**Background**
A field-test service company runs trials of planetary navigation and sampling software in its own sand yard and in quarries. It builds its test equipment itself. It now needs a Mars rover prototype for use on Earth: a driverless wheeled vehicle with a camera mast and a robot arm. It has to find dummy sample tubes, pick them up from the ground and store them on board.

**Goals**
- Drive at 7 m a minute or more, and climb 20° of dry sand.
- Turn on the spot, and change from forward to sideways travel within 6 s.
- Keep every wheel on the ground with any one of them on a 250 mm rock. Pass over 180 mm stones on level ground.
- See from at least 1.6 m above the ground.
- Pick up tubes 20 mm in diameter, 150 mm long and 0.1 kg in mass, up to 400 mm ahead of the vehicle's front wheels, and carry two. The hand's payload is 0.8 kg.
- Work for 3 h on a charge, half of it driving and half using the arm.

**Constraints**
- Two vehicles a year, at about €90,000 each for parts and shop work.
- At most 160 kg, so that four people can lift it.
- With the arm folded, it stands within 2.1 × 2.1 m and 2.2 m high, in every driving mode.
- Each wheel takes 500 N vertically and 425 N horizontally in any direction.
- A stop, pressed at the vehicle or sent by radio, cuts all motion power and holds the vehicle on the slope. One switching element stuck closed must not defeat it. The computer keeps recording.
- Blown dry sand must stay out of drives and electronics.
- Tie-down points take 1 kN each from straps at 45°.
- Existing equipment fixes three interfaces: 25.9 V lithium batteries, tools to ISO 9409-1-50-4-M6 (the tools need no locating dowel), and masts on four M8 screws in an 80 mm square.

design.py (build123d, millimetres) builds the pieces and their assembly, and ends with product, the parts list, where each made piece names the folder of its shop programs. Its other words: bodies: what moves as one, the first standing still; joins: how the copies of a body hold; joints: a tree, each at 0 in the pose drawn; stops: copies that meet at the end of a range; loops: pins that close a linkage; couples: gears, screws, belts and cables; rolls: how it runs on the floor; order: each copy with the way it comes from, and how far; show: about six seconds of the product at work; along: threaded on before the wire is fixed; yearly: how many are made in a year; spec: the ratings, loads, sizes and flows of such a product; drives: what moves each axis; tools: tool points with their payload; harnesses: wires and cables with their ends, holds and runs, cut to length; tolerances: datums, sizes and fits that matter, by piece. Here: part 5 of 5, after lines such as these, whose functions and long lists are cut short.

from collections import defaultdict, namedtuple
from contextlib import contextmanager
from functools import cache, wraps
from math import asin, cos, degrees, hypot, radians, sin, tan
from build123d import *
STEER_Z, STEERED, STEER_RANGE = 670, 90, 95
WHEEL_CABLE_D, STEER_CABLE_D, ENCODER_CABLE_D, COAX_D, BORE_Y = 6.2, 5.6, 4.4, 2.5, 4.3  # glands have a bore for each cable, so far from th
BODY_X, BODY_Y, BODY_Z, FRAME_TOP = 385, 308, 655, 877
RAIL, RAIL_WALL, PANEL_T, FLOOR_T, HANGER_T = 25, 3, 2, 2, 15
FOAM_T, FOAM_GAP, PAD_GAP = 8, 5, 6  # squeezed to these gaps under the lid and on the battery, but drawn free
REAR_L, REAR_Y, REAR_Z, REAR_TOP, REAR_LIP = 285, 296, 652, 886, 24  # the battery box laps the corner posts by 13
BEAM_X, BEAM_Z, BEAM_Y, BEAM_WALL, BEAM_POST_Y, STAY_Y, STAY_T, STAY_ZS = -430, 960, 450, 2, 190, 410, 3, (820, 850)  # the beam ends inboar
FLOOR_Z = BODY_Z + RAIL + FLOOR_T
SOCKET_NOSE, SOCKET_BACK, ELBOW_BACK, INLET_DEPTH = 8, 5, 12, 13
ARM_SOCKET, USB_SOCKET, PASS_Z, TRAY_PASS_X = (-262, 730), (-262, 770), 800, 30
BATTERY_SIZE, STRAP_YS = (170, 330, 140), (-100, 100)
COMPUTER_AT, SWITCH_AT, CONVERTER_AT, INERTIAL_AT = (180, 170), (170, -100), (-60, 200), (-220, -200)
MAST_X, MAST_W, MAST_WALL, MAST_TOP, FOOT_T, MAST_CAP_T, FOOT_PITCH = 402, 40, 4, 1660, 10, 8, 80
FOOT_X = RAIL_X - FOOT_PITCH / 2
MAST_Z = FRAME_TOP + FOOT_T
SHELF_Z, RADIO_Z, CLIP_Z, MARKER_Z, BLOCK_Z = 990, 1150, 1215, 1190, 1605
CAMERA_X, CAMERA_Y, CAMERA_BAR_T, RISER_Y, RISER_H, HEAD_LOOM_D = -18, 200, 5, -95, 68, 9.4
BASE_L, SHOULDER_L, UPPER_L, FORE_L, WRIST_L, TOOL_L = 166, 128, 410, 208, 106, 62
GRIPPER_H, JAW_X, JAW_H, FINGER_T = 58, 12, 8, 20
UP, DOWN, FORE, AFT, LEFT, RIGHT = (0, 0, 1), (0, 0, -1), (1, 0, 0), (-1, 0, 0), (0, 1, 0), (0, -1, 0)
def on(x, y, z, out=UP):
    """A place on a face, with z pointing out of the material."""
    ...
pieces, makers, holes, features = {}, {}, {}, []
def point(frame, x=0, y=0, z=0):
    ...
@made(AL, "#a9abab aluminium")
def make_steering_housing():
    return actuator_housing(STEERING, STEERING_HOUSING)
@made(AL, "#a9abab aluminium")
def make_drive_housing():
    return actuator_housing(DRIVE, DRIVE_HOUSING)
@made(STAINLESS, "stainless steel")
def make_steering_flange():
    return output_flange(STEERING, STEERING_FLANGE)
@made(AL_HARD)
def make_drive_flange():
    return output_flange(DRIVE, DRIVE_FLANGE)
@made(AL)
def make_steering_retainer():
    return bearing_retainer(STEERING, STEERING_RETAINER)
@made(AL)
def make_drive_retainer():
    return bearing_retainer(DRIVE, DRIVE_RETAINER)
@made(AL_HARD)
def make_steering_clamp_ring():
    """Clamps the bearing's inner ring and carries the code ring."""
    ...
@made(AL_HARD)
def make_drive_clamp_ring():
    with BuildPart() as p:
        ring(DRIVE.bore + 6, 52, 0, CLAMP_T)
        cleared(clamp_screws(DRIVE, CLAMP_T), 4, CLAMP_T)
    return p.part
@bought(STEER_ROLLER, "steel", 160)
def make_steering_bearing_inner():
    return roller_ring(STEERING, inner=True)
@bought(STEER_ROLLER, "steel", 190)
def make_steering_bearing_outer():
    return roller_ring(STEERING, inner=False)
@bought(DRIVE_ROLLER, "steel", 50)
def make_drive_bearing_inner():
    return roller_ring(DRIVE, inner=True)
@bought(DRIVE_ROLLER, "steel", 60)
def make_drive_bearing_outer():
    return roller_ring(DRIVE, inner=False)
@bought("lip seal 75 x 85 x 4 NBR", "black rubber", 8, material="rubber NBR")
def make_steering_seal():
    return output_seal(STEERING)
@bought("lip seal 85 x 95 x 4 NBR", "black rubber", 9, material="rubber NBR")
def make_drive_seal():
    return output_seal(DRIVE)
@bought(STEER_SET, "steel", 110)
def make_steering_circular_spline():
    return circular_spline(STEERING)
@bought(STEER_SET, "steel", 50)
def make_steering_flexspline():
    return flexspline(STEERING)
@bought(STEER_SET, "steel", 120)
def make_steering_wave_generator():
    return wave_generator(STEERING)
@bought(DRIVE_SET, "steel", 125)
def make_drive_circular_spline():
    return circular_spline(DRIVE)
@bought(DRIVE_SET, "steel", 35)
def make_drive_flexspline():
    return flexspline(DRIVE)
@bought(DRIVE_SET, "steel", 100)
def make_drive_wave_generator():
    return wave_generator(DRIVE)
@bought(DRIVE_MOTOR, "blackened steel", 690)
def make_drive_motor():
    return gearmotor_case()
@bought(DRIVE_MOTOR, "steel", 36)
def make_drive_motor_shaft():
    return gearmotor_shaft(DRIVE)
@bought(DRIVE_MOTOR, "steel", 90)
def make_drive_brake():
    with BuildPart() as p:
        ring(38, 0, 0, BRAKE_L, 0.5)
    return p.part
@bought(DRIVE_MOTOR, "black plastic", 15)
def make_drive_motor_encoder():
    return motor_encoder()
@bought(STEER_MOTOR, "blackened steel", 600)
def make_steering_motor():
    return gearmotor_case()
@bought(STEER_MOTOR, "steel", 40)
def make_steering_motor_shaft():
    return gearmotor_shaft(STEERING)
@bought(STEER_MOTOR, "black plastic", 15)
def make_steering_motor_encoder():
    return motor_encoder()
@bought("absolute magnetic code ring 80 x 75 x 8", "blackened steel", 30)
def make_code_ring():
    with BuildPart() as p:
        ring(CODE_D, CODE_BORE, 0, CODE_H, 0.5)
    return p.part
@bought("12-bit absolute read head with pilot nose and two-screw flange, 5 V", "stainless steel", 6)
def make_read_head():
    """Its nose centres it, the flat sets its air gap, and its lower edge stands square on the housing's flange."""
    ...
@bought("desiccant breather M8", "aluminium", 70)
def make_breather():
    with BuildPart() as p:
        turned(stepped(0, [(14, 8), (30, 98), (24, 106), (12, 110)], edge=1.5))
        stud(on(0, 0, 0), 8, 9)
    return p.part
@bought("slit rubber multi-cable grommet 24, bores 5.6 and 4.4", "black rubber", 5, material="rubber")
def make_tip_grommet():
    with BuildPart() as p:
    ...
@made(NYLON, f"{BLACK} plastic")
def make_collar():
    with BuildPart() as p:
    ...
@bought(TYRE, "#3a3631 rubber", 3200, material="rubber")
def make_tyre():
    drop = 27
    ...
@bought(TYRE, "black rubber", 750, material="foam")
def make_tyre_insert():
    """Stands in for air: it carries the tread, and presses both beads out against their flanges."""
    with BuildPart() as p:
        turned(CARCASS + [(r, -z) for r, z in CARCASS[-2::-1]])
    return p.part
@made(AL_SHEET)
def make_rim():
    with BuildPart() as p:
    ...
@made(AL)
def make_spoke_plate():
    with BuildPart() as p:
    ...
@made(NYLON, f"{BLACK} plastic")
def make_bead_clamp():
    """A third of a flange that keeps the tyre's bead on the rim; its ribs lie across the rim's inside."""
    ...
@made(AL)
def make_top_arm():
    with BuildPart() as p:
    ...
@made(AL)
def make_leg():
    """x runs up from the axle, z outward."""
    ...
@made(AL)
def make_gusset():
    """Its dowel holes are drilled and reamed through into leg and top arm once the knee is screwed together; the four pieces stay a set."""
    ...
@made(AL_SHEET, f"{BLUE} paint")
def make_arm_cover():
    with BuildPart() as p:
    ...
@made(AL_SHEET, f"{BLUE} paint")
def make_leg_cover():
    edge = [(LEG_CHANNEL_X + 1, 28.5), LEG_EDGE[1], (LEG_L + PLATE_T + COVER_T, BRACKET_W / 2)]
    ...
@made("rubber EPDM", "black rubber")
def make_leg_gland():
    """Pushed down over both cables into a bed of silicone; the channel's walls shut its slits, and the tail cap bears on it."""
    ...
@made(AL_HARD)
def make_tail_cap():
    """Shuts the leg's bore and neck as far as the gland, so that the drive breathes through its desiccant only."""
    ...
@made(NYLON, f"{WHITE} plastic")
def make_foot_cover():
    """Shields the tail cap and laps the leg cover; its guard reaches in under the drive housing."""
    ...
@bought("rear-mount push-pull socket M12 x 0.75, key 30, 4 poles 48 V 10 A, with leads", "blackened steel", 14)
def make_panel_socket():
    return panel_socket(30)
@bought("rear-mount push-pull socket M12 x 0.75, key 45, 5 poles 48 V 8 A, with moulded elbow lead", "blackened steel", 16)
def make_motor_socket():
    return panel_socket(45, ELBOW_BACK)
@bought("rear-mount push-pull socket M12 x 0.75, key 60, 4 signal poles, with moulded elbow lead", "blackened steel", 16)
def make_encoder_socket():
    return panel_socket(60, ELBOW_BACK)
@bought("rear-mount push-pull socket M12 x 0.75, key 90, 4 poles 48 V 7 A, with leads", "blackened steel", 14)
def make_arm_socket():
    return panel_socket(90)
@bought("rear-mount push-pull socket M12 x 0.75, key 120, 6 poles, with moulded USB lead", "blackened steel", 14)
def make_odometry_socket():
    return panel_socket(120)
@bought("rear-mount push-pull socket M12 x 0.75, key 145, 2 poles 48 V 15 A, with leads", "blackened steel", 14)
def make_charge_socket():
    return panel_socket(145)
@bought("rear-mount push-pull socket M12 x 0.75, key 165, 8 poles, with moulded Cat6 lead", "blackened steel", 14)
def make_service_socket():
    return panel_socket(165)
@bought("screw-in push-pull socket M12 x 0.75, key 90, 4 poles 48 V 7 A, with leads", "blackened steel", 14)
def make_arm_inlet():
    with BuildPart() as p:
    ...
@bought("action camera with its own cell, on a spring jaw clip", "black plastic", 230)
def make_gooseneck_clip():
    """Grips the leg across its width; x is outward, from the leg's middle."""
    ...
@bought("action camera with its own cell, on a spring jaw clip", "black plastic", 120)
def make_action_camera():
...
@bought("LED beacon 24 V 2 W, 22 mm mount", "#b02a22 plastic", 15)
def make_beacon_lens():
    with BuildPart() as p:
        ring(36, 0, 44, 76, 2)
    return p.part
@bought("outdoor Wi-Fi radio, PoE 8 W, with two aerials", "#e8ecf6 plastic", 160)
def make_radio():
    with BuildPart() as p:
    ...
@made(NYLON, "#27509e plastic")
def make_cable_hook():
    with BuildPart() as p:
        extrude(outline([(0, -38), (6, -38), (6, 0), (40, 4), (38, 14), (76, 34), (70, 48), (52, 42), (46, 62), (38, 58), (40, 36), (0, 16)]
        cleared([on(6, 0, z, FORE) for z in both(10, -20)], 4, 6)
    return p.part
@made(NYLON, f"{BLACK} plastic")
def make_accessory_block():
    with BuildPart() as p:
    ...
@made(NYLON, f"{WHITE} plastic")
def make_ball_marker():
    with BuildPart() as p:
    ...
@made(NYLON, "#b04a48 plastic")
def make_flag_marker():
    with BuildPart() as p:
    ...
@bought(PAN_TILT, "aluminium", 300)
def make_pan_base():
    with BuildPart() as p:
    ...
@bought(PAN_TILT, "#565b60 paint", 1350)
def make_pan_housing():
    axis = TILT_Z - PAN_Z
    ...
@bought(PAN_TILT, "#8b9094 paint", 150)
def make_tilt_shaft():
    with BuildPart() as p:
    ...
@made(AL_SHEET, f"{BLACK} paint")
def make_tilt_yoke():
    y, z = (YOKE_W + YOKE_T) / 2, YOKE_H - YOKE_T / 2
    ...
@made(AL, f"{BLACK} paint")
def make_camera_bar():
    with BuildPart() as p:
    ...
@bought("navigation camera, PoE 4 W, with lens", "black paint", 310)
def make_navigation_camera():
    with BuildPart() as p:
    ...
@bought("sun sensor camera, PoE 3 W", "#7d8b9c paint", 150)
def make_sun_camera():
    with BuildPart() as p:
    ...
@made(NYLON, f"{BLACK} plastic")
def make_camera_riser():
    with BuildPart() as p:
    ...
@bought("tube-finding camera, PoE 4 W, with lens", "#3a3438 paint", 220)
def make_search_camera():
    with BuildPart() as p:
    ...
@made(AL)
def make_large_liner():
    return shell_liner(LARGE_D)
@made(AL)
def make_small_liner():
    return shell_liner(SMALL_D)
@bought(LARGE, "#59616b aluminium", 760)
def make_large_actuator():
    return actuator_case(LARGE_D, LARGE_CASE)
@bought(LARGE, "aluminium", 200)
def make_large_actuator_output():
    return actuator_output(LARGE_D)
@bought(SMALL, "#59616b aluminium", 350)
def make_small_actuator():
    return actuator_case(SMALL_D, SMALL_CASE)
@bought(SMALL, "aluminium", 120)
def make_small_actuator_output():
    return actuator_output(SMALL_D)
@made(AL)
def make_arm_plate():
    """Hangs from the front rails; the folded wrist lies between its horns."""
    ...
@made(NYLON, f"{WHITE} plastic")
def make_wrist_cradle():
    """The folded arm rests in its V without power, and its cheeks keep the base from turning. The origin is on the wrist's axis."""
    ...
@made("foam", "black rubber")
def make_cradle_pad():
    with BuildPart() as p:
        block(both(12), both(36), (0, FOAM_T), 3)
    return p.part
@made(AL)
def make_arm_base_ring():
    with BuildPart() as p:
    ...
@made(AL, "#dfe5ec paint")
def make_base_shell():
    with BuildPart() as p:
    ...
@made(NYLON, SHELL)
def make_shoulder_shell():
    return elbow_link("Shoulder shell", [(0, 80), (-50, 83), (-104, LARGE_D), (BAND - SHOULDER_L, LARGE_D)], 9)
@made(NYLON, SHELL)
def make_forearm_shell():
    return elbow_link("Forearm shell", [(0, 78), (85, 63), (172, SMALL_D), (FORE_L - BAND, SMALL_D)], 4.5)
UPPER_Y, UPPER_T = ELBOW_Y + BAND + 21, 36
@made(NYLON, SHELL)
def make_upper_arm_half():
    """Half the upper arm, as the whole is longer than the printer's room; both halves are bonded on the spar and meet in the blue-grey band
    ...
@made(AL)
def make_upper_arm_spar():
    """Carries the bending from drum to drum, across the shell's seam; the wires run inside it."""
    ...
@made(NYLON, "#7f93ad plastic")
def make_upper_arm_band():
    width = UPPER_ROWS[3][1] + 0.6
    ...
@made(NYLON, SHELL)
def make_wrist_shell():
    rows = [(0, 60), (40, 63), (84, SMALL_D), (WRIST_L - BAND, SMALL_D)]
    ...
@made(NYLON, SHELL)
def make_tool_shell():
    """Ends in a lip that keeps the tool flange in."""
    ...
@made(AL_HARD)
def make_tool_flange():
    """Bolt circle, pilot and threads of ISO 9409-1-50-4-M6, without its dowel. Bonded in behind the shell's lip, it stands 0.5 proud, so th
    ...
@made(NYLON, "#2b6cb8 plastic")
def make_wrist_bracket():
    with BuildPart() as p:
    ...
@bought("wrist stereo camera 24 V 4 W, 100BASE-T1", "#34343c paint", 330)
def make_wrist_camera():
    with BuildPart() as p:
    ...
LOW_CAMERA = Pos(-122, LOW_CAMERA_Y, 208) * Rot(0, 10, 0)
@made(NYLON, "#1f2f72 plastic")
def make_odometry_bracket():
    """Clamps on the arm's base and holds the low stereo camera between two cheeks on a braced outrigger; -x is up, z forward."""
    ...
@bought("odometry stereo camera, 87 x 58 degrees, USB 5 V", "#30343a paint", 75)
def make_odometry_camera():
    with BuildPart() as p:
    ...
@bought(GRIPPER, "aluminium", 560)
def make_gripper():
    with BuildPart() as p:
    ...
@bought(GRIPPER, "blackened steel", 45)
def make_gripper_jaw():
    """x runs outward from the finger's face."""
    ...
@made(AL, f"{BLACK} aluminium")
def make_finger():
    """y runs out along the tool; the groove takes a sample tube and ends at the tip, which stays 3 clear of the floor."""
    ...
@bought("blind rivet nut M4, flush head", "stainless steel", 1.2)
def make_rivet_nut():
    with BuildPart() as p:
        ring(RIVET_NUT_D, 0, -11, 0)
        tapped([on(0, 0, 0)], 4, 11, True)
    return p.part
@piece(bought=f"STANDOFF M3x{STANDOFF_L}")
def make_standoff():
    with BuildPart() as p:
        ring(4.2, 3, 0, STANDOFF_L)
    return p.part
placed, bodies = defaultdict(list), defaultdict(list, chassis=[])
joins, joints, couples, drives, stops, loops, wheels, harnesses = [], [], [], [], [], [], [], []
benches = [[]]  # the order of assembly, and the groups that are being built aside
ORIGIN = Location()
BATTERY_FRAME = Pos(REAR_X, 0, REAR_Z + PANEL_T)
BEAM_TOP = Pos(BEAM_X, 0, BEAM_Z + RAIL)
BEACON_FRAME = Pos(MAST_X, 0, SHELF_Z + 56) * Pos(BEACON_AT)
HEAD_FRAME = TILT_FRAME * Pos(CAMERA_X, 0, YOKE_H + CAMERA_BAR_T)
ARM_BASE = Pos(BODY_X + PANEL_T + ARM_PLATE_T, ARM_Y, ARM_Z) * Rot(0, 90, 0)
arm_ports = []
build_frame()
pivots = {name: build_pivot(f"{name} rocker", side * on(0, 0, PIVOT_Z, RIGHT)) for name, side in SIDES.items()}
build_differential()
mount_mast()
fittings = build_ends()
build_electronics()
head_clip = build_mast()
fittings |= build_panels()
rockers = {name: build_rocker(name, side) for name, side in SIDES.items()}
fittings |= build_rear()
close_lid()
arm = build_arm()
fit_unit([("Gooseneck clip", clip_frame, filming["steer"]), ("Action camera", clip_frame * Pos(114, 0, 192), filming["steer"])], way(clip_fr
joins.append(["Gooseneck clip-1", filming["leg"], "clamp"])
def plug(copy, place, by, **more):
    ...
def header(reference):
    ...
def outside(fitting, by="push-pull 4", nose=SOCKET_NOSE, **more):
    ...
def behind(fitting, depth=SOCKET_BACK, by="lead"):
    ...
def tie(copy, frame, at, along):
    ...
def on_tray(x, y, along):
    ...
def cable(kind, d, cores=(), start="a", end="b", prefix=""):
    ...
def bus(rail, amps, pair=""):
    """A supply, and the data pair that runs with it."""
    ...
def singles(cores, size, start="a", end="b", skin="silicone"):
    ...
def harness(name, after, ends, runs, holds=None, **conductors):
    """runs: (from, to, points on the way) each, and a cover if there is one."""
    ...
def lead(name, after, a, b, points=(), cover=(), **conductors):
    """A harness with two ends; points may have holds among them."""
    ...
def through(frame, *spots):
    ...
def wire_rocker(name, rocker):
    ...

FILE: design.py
def wire_body():
    (cx, cy), (sx, sy), (vx, vy), (ix, iy), z = COMPUTER_AT, SWITCH_AT, CONVERTER_AT, INERTIAL_AT, FLOOR_Z + 16

    def computer(x, by):
        return plug("Computer-1", on(cx + x, cy - 75, z + 12, RIGHT), by)

    def pack(x, y, by):
        return plug("Battery-1", BATTERY_FRAME * Pos(x, y, BATTERY_SIZE[2]), by)
    twelve = [("12V", "red", 4), ("0V", "black", 4)]
    lead("converter supply", "@tray", header("J5"), plug("Converter-1", on(vx - 50, vy, z, AFT), "Mini-Fit 2x1"), [(-205, 60, 760), (-180, vy - 10, z + 10)], wires=singles([("VLOGIC", "red", 3.3), ("GND", "black", 3.3)], "AWG18"))
    lead("computer supply", "@tray", plug("Converter-1", on(vx + 50, vy + 10, z, FORE), "Micro-Fit 2x1"), plug("Computer-1", on(cx - 100, cy + 10, z, AFT), "Micro-Fit 2x1"), wires=singles(twelve, "AWG18"))
    lead("switch supply", "@tray", plug("Converter-1", on(vx + 25, vy - 35, z, RIGHT), "Micro-Fit 2x1"), plug("Network switch-1", on(sx - 45, sy + 60, z, AFT), "Micro-Fit 2x1"), [(0, 20, z)], wires=singles(twelve, "AWG18"))
    pairs = [core for rail in ("VLEFT", "VRIGHT", "VHEAD") for core in bus(rail, 0)[1::2]] + [("STATUS", "violet", 0.01), ("GND", "black", 0.05), ("WELD_A", "orange", 0.01), ("WELD_B", "yellow", 0.01)]
    lead("computer CAN", "@tray", header("J11"), computer(-70, "JST XH 10"), [(-55, -15, 760), (70, 15, 730)], cables=[cable("10x0.14 screened twisted cable", 5.9, pairs)])
    lead("computer network", "@tray", computer(10, "RJ45"), plug("Network switch-1", on(cx + 10, sy + 95, z, LEFT), "RJ45"), cables=[cable("Cat6 slim", 3.6)])
    lead("inertial lead", "@tray", plug("Inertial unit-1", on(ix + 32, iy, z, FORE), "USB-C"), computer(-35, "USB-A"), [on_tray(-60, -180, FORE), (60, -130, z + 8), (90, -5, z + 25)], cables=[cable("USB cable", 3.5)])
    ends = {"a": header("J4"), "b": behind(fittings["arm"]), "port": plug("Network switch-1", on(sx + 45, sy - 75, z, FORE), "JST GH 2")}
    holds = {"rear": on_tray(0, -200, FORE), "middle": on_tray(130, -225, FORE), "front": on_tray(260, -235, FORE)}
    harness("arm supply", "@tray", ends, [("a", "rear", [(-80, -70, 750)], "braid"), ("rear", "middle", [], "braid"), ("middle", "front", [], "braid"), ("front", "b", [], "braid"), ("port", "b", [])], holds,
            wires=[["VARM", "a.1", "b.1", "AWG20 red silicone", 3.3], ["GND", "a.2", "b.3", "AWG20 black silicone", 3.3]],
            cables=[{"kind": "2x0.14 twisted pair", "d": 3.5, "from": "port", "to": "b", "cores": [["ETH+", "1", "2", "white", 0.05], ["ETH-", "2", "4", "blue", 0.05]]}])
    lead("odometry inner lead", "@tray", computer(70, "USB-A"), behind(fittings["odometry"], by="mould"), [(255, 0, 750), (290, -220, 775)], cables=[cable("USB cable", 3.5)])
    lead("battery lead", "@strap 2", header("J1") | {"out": list(AFT)}, pack(40, 45, "XT90"), [(-335, 45, 720), (-330, 105, 780), (-BODY_X, 120, PASS_Z), (-440, 95, 850)], wires=singles([("GND", "black", 26), ("VBAT", "red", 26)], "6 mm2"))
    lead("charge lead", "Whip aerial-1", pack(-30, -60, "XT30"), behind(fittings["charge"]), [(-580, -140, 850)], wires=singles([("GND", "black", 5), ("CHARGE", "red", 5)], "AWG16"))
    lead("service lead", "Whip aerial-1", plug("Network switch-1", on(sx - 45, sy - 20, z, AFT), "RJ45"), behind(fittings["service"], by="mould"),
         [on_tray(0, -120, AFT), on_tray(-200, -130, AFT), (-BODY_X, -125, PASS_Z + 5), (-520, -145, 815)], cables=[cable("Cat6 slim", 3.6)])
    lead("main switch lead", "Whip aerial-1", pack(-30, 45, "JST XH 2"), behind(fittings["switch"], 36, "screw"), [(-540, 60, 835), (-505, 80, 820)], wires=singles([("REMOTE", "red", 0.05), ("REMOTE_0V", "black", 0.05)], "AWG24"))
    ends = {"j8": header("J8"), "j9": header("J9"), "j10": header("J10"), "rear": behind(fittings["rear stop"], 36, "screw"), "deck": behind(fittings["deck stop"], 36, "screw"), "radio": behind(fittings["radio stop"], 10)}
    holds = {"body": {"at": [-290, -110, 785], "along": list(AFT)}, "box": {"at": [-425, -114, PASS_Z], "along": list(AFT)}}
    runs = [("j8", "body", []), ("j9", "body", []), ("j10", "body", []), ("body", "box", [(-BODY_X, -115, PASS_Z - 3)], "braid"), ("box", "rear", [(-560, -20, 830)], "braid"), ("box", "deck", []), ("box", "radio", [(-480, -200, 835)])]
    colours = {"VAUX": "red", "STOPA1": "yellow", "STOPA2": "orange", "RUN": "violet", "GND": "black", "STOPB1": "blue", "STOPB2": "green", "RETURN": "grey"}
    chain = {("j8", "rear"): ["VAUX", "STOPA1", "GND", "STOPB1"], ("j9", "deck"): ["STOPA1", "STOPA2", "STOPB1", "STOPB2"], ("j10", "radio"): ["STOPA2", "RUN", "STOPB2", "RETURN", "GND", "VAUX"]}
    harness("stop loop", "Whip aerial-1", ends, runs, holds, wires=[wire for pair, nets in chain.items() for wire in singles([(net, colours[net], 0.3) for net in nets], "AWG24", *pair)])
    for k, s in enumerate((-1, 1)):
        ends = {"a": plug(f"Satellite antenna-{k + 1}", on(BEAM_X, s * (BEAM_Y - 15.5), BEAM_Z + RAIL + 14, (0, -s, 0)), "SMA"), "b": plug("Inertial unit-1", on(ix - 32, iy + s * 12, z, AFT), "SMA")}
        side = BEAM_TOP * Rot(0, 0, 180 * k)
        runs = [("a", "beam", through(side, (-14, -300, 6))), ("beam", "deck", [point(side * RING_EYE, 0, -5, -12), *through(side, (36, 22, 0), (22, 12, -50))]),
                ("deck", "b", [(BEAM_X - 10 - 4 * s, -25, 848), (BEAM_X - 8, -90, 828 + 4 * s), (-BODY_X, -120 + 4 * s, PASS_Z + 8), (-320, -170, 750)])]
        holds = {"beam": tie("Antenna beam-1", side, (-RAIL / 2 - 1.6, -120, -RAIL / 2), LEFT),
                 "deck": {"by": "Deck grommet-1", "at": [BEAM_X - s * BORE_Y, 0, REAR_TOP + PANEL_T / 2], "along": list(DOWN), "after": "Deck grommet-1"}}
        harness(f"antenna lead {k + 1}", "@rear deck", ends, runs, holds, cables=[cable("coax RG316", COAX_D)])


def wire_mast():
    (sx, sy), side = SWITCH_AT, -MAST_W / 2 - 7
    cameras = {"right eye": ("Navigation camera-1", (-32, -CAMERA_Y, 29)), "left eye": ("Navigation camera-2", (-32, CAMERA_Y, 29)), "sun": ("Sun camera-1", (-22, -RISER_Y, 26)), "search": ("Search camera-1", (-14, RISER_Y, RISER_H + 20))}
    ends = {name: plug(copy, HEAD_FRAME * on(*at, AFT), "RJ45") for name, (copy, at) in cameras.items()}
    ends |= {"radio": plug("Radio-1", on(MAST_BACK - 20, 0, RADIO_Z, DOWN), "RJ45"), "j6": header("J6"), "j7": header("J7"), "beacon": behind(("Beacon-1", BEACON_FRAME), 12),
             "pan": plug("Pan base-1", on(MAST_X - 34, 0, MAST_TOP + 7, AFT), "M8 4")}
    ports = [*cameras, "radio"]
    ends |= {f"{name} port": plug("Network switch-1", on(sx + 45, sy + 70 - 20 * k, FLOOR_Z + 16, FORE), "RJ45", keyed="labels") for k, name in enumerate(ports)}
    holds = {"body": {"at": [FOOT_X - 2, 0, 815], "along": list(UP)}, "seal": {"by": "Mast grommet-1", "at": [FOOT_X, 0, MAST_Z - FOAM_T / 2], "along": list(UP), "after": "Mast grommet-1"},
             "foot": tie("Mast-1", ORIGIN, (MAST_BACK - 8, 0, 975), UP),
             "middle": tie("Mast-1", ORIGIN, (MAST_X - 10, side, 1170), UP), "top": tie("Mast-1", ORIGIN, (MAST_X - 10, side, 1280), UP),
             "head": head_clip}
    runs = [(f"{name} port", "body", []) for name in ports] + [("j6", "body", [(100, -30, 790)]), ("j7", "body", [(100, -15, 800)]),
            ("body", "seal", [], "white sleeve"), ("seal", "foot", [], "white sleeve"), ("foot", "radio", []), ("foot", "beacon", [(350, -10, 1020), (340, -34, 1005)]),
            ("foot", "middle", [(MAST_BACK - 10, -8, 1070), (MAST_BACK - 4, side - 2, 1120)], "white sleeve"), ("middle", "top", [], "white sleeve"),
            ("top", "pan", [(365, -40, 1480), (295, -10, 1600), (305, 0, 1660)]),
            ("top", "head", [(330, -35, 1440), (235, -10, 1640), (235, 0, 1780), (330, 0, 1835)], "white braid")]
    runs += [("head", name, through(HEAD_FRAME, (25, y * 0.12, 50), (-30, y * 0.3, z + 60), (x - 80, y * 0.65, z + 30), (x - 60, y, z))) for name, (_, (x, y, z)) in cameras.items()]
    harness("mast loom", "Small clip-1", ends, runs, holds, wires=singles([("VBEACON", "violet", 0.1), ("GND", "white", 0.1)], "AWG24", "j7", "beacon"),
            cables=[cable("Cat6 slim robot cable", 3.6, (), f"{name} port", name) for name in ports]
            + [cable("4x0.25 screened twisted cable", 4.8, bus("VHEAD", 1)[::2] + bus("VHEAD", 1)[1::2], "j6", "pan")])


def wire_arm():
    elbow_plug = outside(arm["inlet"], nose=SOCKET_BACK, exit=[1, 0, -1])  # keeps the feed's loop inboard of the front tyre's sweep
    lead("arm feed", "@arm", outside(fittings["arm"]), elbow_plug, [(510, -290, 705), (610, -318, 620), (585, -300, 490), (470, -250, 480)], cables=[cable("4x0.5 screened twisted robot cable", 7, bus("VARM", 3.3))])
    lead("odometry lead", "@arm", outside(fittings["odometry"], "push-pull 6"), plug("Odometry camera-1", ARM_BASE * LOW_CAMERA * on(0, -20, -14, DOWN), "USB-C"), [(470, -250, 745), (510, -258, 685)], cables=[cable("USB cable", 3.5)])
    tool = arm["tool"]
    ends = [behind(arm["inlet"], INLET_DEPTH), *(plug(copy, place, "Nano-Fit 4") for copy, place in arm_ports), plug("Gripper-1", tool * on(0, 0, TOOL_L - 3, DOWN), "lead", pitch=2.5)]
    ways = [through(ARM_BASE, (0, -12, 16), (0, 10, 60)), through(arm["shoulder"], (-60, -12, 0), (-18, -28, 0)), through(arm["upper"], (25, 86, 0), (70, UPPER_Y, 0), (340, UPPER_Y, 0), (385, 86, 0)),
            through(arm["fore"], (20, -24, 0), (90, 0, 0)), through(arm["wrist"], (62, 18, 0), (36, 22, 0), (22, 39, 0)), through(arm["hand"], (18, 34, 0), (58, 17, 0)), through(tool, (8, 0, 40), (22, 8, 43), (12, 20, 46), (2, 8, 50))]
    for k, points in enumerate(ways):
        cores = bus("VARM", 3.3 if k < 3 else 2)
        lead(f"arm link {k + 1}", ends[2 * k]["on"], ends[2 * k], ends[2 * k + 1], points, ["twisted"], wires=singles(cores, "AWG20", skin="PTFE")[::2] + singles(cores, "AWG24", skin="PTFE")[1::2])
    lead("wrist camera lead", "Wrist camera-1", plug("Gripper-1", tool * on(0, -34, TOOL_L + 18, RIGHT), "mould"), plug("Wrist camera-1", tool * on(72, -56, 40, RIGHT), "mould"),
         through(tool, (12, -78, 72), (55, -92, 48)), cables=[cable("4x0.5 twisted cable", 4.8, bus("VARM", 0.2, " 0.14 mm2"))])


for side_name, side_parts in rockers.items():
    wire_rocker(side_name, side_parts)
wire_body()
wire_mast()
wire_arm()

def copies(name):
    return [place * makers[name]() for place in placed[name]]


if __name__ == "__main__":
    assembly = Compound(children=[
        *copies("Sill"),  # Sill
        *copies("End rail"),  # End rail
        *copies("Floor rail"),  # Floor rail
        *copies("Axle hanger"),  # Axle hanger
        *copies("Eye pad"),  # Eye pad
        *copies("Corner post"),  # Corner post
        *copies("Side rail"),  # Side rail
        *copies("Mast rail"),  # Mast rail
        *copies("Axle strut"),  # Axle strut
        *copies("Keel"),  # Keel
        *copies("Centre hanger"),  # Centre hanger
        *copies("Centre bush"),  # Centre bush
        *copies("Rivet nut"),  # Rivet nut
        *copies("Tray seal"),  # Tray seal
        *copies("Torque tube"),  # Torque tube
        *copies("Differential lever"),  # Differential lever
        *copies("Rocker encoder"),  # Rocker encoder
        *copies("Cap screw M4x16"),  # Cap screw M4x16
        *copies("Axle housing"),  # Axle housing
        *copies("Pivot bearing cone"),  # Pivot bearing cone
        *copies("Pivot bearing cup"),  # Pivot bearing cup
        *copies("Pivot seal"),  # Pivot seal
        *copies("Stop plate"),  # Stop plate
        *copies("Cap screw M6x25"),  # Cap screw M6x25
        *copies("Rocker buffer"),  # Rocker buffer
        *copies("Pivot shaft"),  # Pivot shaft
        *copies("Lock nut"),  # Lock nut
        *copies("Inboard seal"),  # Inboard seal
        *copies("Rocker code hub"),  # Rocker code hub
        *copies("Cap screw M8x30"),  # Cap screw M8x30
        *copies("Cap screw M8x50"),  # Cap screw M8x50
        *copies("Nut M8"),  # Nut M8
        *copies("Lashing eye"),  # Lashing eye
        *copies("Differential post"),  # Differential post
        *copies("Cap screw M8x20"),  # Cap screw M8x20
        *copies("Differential bar"),  # Differential bar
        *copies("Bar bearing inner"),  # Bar bearing inner
        *copies("Bar bearing outer"),  # Bar bearing outer
        *copies("Tie rod"),  # Tie rod
        *copies("Thin nut M8"),  # Thin nut M8
        *copies("Rod end"),  # Rod end
        *copies("Rod end ball"),  # Rod end ball
        *copies("Ball spacer"),  # Ball spacer
        *copies("Bar bearing spacer"),  # Bar bearing spacer
        *copies("Cap screw M8x60"),  # Cap screw M8x60
        *copies("Post washer"),  # Post washer
        *copies("Button screw M8x16"),  # Button screw M8x16
        *copies("Crush sleeve 14x22"),  # Crush sleeve 14x22
        *copies("Mast foot"),  # Mast foot
        *copies("Mast"),  # Mast
        *copies("Mast cap"),  # Mast cap
        *copies("Cap screw M8x45"),  # Cap screw M8x45
        *copies("Crush sleeve 10x22"),  # Crush sleeve 10x22
        *copies("Battery box"),  # Battery box
        *copies("Clinch nut M4"),  # Clinch nut M4
        *copies("Battery lip"),  # Battery lip
        *copies("Button screw M6x35"),  # Button screw M6x35
        *copies("Nut M6"),  # Nut M6
        *copies("Front panel"),  # Front panel
        *copies("Arm socket"),  # Arm socket
        *copies("Socket nut"),  # Socket nut
        *copies("Odometry socket"),  # Odometry socket
        *copies("Arm plate"),  # Arm plate
        *copies("Cap screw M6x50"),  # Cap screw M6x50
        *copies("Wrist cradle"),  # Wrist cradle
        *copies("Button screw M4x16"),  # Button screw M4x16
        *copies("Cradle pad"),  # Cradle pad
        *copies("Floor tray"),  # Floor tray
        *copies("Standoff"),  # Standoff
        *copies("Tray grommet"),  # Tray grommet
        *copies("Power board"),  # Power board
        *copies("Button screw M3x8"),  # Button screw M3x8
        *copies("Computer"),  # Computer
        *copies("Button screw M4x10"),  # Button screw M4x10
        *copies("Network switch"),  # Network switch
        *copies("Converter"),  # Converter
        *copies("Inertial unit"),  # Inertial unit
        *copies("Button screw M4x12"),  # Button screw M4x12
        *copies("Radio"),  # Radio
        *copies("Button screw M4x8"),  # Button screw M4x8
        *copies("Beacon shelf"),  # Beacon shelf
        *copies("Cable hook"),  # Cable hook
        *copies("Accessory block"),  # Accessory block
        *copies("Ball marker"),  # Ball marker
        *copies("Flag marker"),  # Flag marker
        *copies("Cap screw M4x12"),  # Cap screw M4x12
        *copies("Beacon"),  # Beacon
        *copies("Beacon lens"),  # Beacon lens
        *copies("Panel nut"),  # Panel nut
        *copies("Pan base"),  # Pan base
        *copies("Pan housing"),  # Pan housing
        *copies("Tilt shaft"),  # Tilt shaft
        *copies("Tilt yoke"),  # Tilt yoke
        *copies("Camera bar"),  # Camera bar
        *copies("Navigation camera"),  # Navigation camera
        *copies("Sun camera"),  # Sun camera
        *copies("Camera riser"),  # Camera riser
        *copies("Search camera"),  # Search camera
        *copies("Cap screw M4x80"),  # Cap screw M4x80
        *copies("Small clip"),  # Small clip
        *copies("Side panel"),  # Side panel
        *copies("Clinch nut M3"),  # Clinch nut M3
        *copies("Service tag"),  # Service tag
        *copies("Connector plate"),  # Connector plate
        *copies("Panel socket"),  # Panel socket
        *copies("Rocker hub"),  # Rocker hub
        *copies("Stop dog"),  # Stop dog
        *copies("Dowel 8x24"),  # Dowel 8x24
        *copies("Tube socket"),  # Tube socket
        *copies("Rocker tube"),  # Rocker tube
        *copies("Cap screw M6x70"),  # Cap screw M6x70
        *copies("Box saddle"),  # Box saddle
        *copies("Set screw M5x10"),  # Set screw M5x10
        *copies("Shock logger"),  # Shock logger
        *copies("Pole clamp"),  # Pole clamp
        *copies("Cap screw M4x25"),  # Cap screw M4x25
        *copies("Nut M4"),  # Nut M4
        *copies("Camera pole"),  # Camera pole
        *copies("Cap screw M6x40"),  # Cap screw M6x40
        *copies("Tip sleeve"),  # Tip sleeve
        *copies("Dowel 10x20"),  # Dowel 10x20
        *copies("Tube plug"),  # Tube plug
        *copies("Right hand tip"),  # Right hand tip
        *copies("Cap screw M8x75"),  # Cap screw M8x75
        *copies("Large clip"),  # Large clip
        *copies("Left hand tip"),  # Left hand tip
        *copies("Cap screw M8x80"),  # Cap screw M8x80
        *copies("Hub cap"),  # Hub cap
        *copies("Distributor"),  # Distributor
        *copies("Cap screw M4x50"),  # Cap screw M4x50
        *copies("Box base"),  # Box base
        *copies("Servo drive"),  # Servo drive
        *copies("Steering housing"),  # Steering housing
        *copies("Dowel 5x12"),  # Dowel 5x12
        *copies("Steering motor"),  # Steering motor
        *copies("Steering motor shaft"),  # Steering motor shaft
        *copies("Steering motor encoder"),  # Steering motor encoder
        *copies("Steering wave generator"),  # Steering wave generator
        *copies("Large washer"),  # Large washer
        *copies("Button screw M6x10"),  # Button screw M6x10
        *copies("Steering circular spline"),  # Steering circular spline
        *copies("Cap screw M3x14"),  # Cap screw M3x14
        *copies("Steering flange"),  # Steering flange
        *copies("Dowel 4x10"),  # Dowel 4x10
        *copies("Steering bearing inner"),  # Steering bearing inner
        *copies("Steering bearing outer"),  # Steering bearing outer
        *copies("Steering clamp ring"),  # Steering clamp ring
        *copies("Code ring"),  # Code ring
        *copies("Steering flexspline"),  # Steering flexspline
        *copies("Cap screw M5x10"),  # Cap screw M5x10
        *copies("Steering retainer"),  # Steering retainer
        *copies("Steering seal"),  # Steering seal
        *copies("Dowel 6x24"),  # Dowel 6x24
        *copies("Cap screw M5x25"),  # Cap screw M5x25
        *copies("Read head"),  # Read head
        *copies("Cap screw M3x10"),  # Cap screw M3x10
        *copies("Collar"),  # Collar
        *copies("Crush sleeve 14x8"),  # Crush sleeve 14x8
        *copies("Cap screw M5x45"),  # Cap screw M5x45
        *copies("Tip grommet"),  # Tip grommet
        *copies("Leg"),  # Leg
        *copies("Top arm"),  # Top arm
        *copies("Cap screw M8x25"),  # Cap screw M8x25
        *copies("Gusset"),  # Gusset
        *copies("Button screw M5x12"),  # Button screw M5x12
        *copies("Dowel 6x16"),  # Dowel 6x16
        *copies("Cap screw M5x30"),  # Cap screw M5x30
        *copies("Drive housing"),  # Drive housing
        *copies("Drive motor"),  # Drive motor
        *copies("Drive motor shaft"),  # Drive motor shaft
        *copies("Drive motor encoder"),  # Drive motor encoder
        *copies("Drive brake"),  # Drive brake
        *copies("Drive wave generator"),  # Drive wave generator
        *copies("Drive circular spline"),  # Drive circular spline
        *copies("Drive flange"),  # Drive flange
        *copies("Drive bearing inner"),  # Drive bearing inner
        *copies("Drive bearing outer"),  # Drive bearing outer
        *copies("Drive clamp ring"),  # Drive clamp ring
        *copies("Drive flexspline"),  # Drive flexspline
        *copies("Drive retainer"),  # Drive retainer
        *copies("Drive seal"),  # Drive seal
        *copies("Cap screw M5x20"),  # Cap screw M5x20
        *copies("Breather"),  # Breather
        *copies("Cap screw M5x35"),  # Cap screw M5x35
        *copies("Arm cover"),  # Arm cover
        *copies("Motor socket"),  # Motor socket
        *copies("Encoder socket"),  # Encoder socket
        *copies("Leg gland"),  # Leg gland
        *copies("Tail cap"),  # Tail cap
        *copies("Leg cover"),  # Leg cover
        *copies("Foot cover"),  # Foot cover
        *copies("Button screw M3x10"),  # Button screw M3x10
        *copies("Rim"),  # Rim
        *copies("Spoke plate"),  # Spoke plate
        *copies("Tyre"),  # Tyre
        *copies("Tyre insert"),  # Tyre insert
        *copies("Bead clamp"),  # Bead clamp
        *copies("Cap screw M6x20"),  # Cap screw M6x20
        *copies("Box cover"),  # Box cover
        *copies("Grommet"),  # Grommet
        *copies("Battery stop"),  # Battery stop
        *copies("Battery"),  # Battery
        *copies("Battery strap"),  # Battery strap
        *copies("Battery pad"),  # Battery pad
        *copies("Nut M5"),  # Nut M5
        *copies("Stop button"),  # Stop button
        *copies("Charge socket"),  # Charge socket
        *copies("Service socket"),  # Service socket
        *copies("Whip aerial"),  # Whip aerial
        *copies("Battery gasket"),  # Battery gasket
        *copies("Crush sleeve 8x2"),  # Crush sleeve 8x2
        *copies("Battery lid"),  # Battery lid
        *copies("Main switch"),  # Main switch
        *copies("Deck post"),  # Deck post
        *copies("Antenna beam"),  # Antenna beam
        *copies("Crush sleeve 10x23"),  # Crush sleeve 10x23
        *copies("Cap screw M6x110"),  # Cap screw M6x110
        *copies("Satellite antenna"),  # Satellite antenna
        *copies("Cable ring"),  # Cable ring
        *copies("Deck grommet"),  # Deck grommet
        *copies("Antenna stay"),  # Antenna stay
        *copies("Button screw M6x40"),  # Button screw M6x40
        *copies("Mast grommet"),  # Mast grommet
        *copies("Lid gasket"),  # Lid gasket
        *copies("Crush sleeve 8x5"),  # Crush sleeve 8x5
        *copies("Lid"),  # Lid
        *copies("Lid window"),  # Lid window
        *copies("Tube rack"),  # Tube rack
        *copies("Arm base ring"),  # Arm base ring
        *copies("Arm inlet"),  # Arm inlet
        *copies("Base shell"),  # Base shell
        *copies("Odometry bracket"),  # Odometry bracket
        *copies("Large actuator"),  # Large actuator
        *copies("Large actuator output"),  # Large actuator output
        *copies("Shoulder shell"),  # Shoulder shell
        *copies("Large liner"),  # Large liner
        *copies("Button screw M5x10"),  # Button screw M5x10
        *copies("Odometry camera"),  # Odometry camera
        *copies("Upper arm half"),  # Upper arm half
        *copies("Upper arm spar"),  # Upper arm spar
        *copies("Upper arm band"),  # Upper arm band
        *copies("Forearm shell"),  # Forearm shell
        *copies("Small liner"),  # Small liner
        *copies("Small actuator"),  # Small actuator
        *copies("Small actuator output"),  # Small actuator output
        *copies("Wrist shell"),  # Wrist shell
        *copies("Tool shell"),  # Tool shell
        *copies("Tool flange"),  # Tool flange
        *copies("Wrist bracket"),  # Wrist bracket
        *copies("Gripper"),  # Gripper
        *copies("Gripper jaw"),  # Gripper jaw
        *copies("Finger"),  # Finger
        *copies("Cap screw M3x12"),  # Cap screw M3x12
        *copies("Wrist camera"),  # Wrist camera
        *copies("Cap screw M6x30"),  # Cap screw M6x30
        *copies("Gooseneck clip"),  # Gooseneck clip
        *copies("Action camera"),  # Action camera
    ])

steering = [j["name"] for j in joints if j["name"].endswith("steering")]
product = {
    "name": "Mars sample-fetch rover prototype",
    "yearly": 2,
    "pieces": pieces,
    "bodies": dict(bodies),
    "joins": joins,
    "joints": joints,
    "stops": stops,
    "loops": loops,
    "couples": couples,
    "drives": drives,
    # The shoulder holds a 0.1 kg tube at full stretch within its rating. With the whole payload the controller keeps the reach under 720, or holds it for seconds only.
    "tools": [{"on": "Gripper-1", "at": point(arm["tool"], 0, 0, TOOL_L + GRIPPER_H + JAW_H + 39), "payload_kg": 0.8}],
    "rolls": {"along": list(LEFT), "wheels": wheels},
    "harnesses": harnesses,
    "tolerances": {"together": [["Gusset", "Top arm"], ["Gusset", "Leg"]]},  # the knee's dowel holes are reamed through the bolted set
    "order": benches[0],
    "show": [
        {"move": {"roll": 400, "pan": 60}, "seconds": 0.8},
        {"move": {**{name: -STEERED - 5 for name in steering}, "pan": -15, "tilt": 45, "shoulder": 25}, "seconds": 1},
        {"move": {"shoulder": 35, "elbow": 190, "wrist": 60, "grip": JAW_X}, "seconds": 0.9},
        {"move": {"arm base": 8, "shoulder": 78, "elbow": 208, "forearm roll": 15, "wrist": 106, "tool roll": 90}, "seconds": 0.9},
        {"move": {"grip": -5}, "seconds": 0.3},
        {"move": {"arm base": 0, "shoulder": 25, "elbow": 150, "forearm roll": 0, "wrist": 60, "tool roll": 0, "tilt": 15}, "seconds": 0.7},
        {"move": {"arm base": 1.8, "shoulder": -1.5, "elbow": 88, "forearm roll": 1.6, "wrist": 236.5, "tool roll": -1.3, "pan": -90, "tilt": 70}, "seconds": 0.9},
        {"move": {"shoulder": 5.4, "elbow": 69.6, "wrist": 225}, "seconds": 0.4},
        {"move": {"grip": 4}, "seconds": 0.3},
    ],
    "spec": {
        "grams": 130000,
        "size": [None, None, 1900],
        "volts": 25.9,
        "run_hours": 3,
        "mates": [["Tool flange-1", "PCD 50"], ["Mast foot-1", "holes 80"]],
        "loads": [{"on": "Rim-1", "newtons": 500, "way": list(UP)}, {"on": "Rim-1", "newtons": 425, "way": list(LEFT)},  # a corner's normal and radial rating
                  {"on": "Lashing eye-1", "newtons": 1000, "way": [1, 0, -1]}],  # a transport strap
    },
}
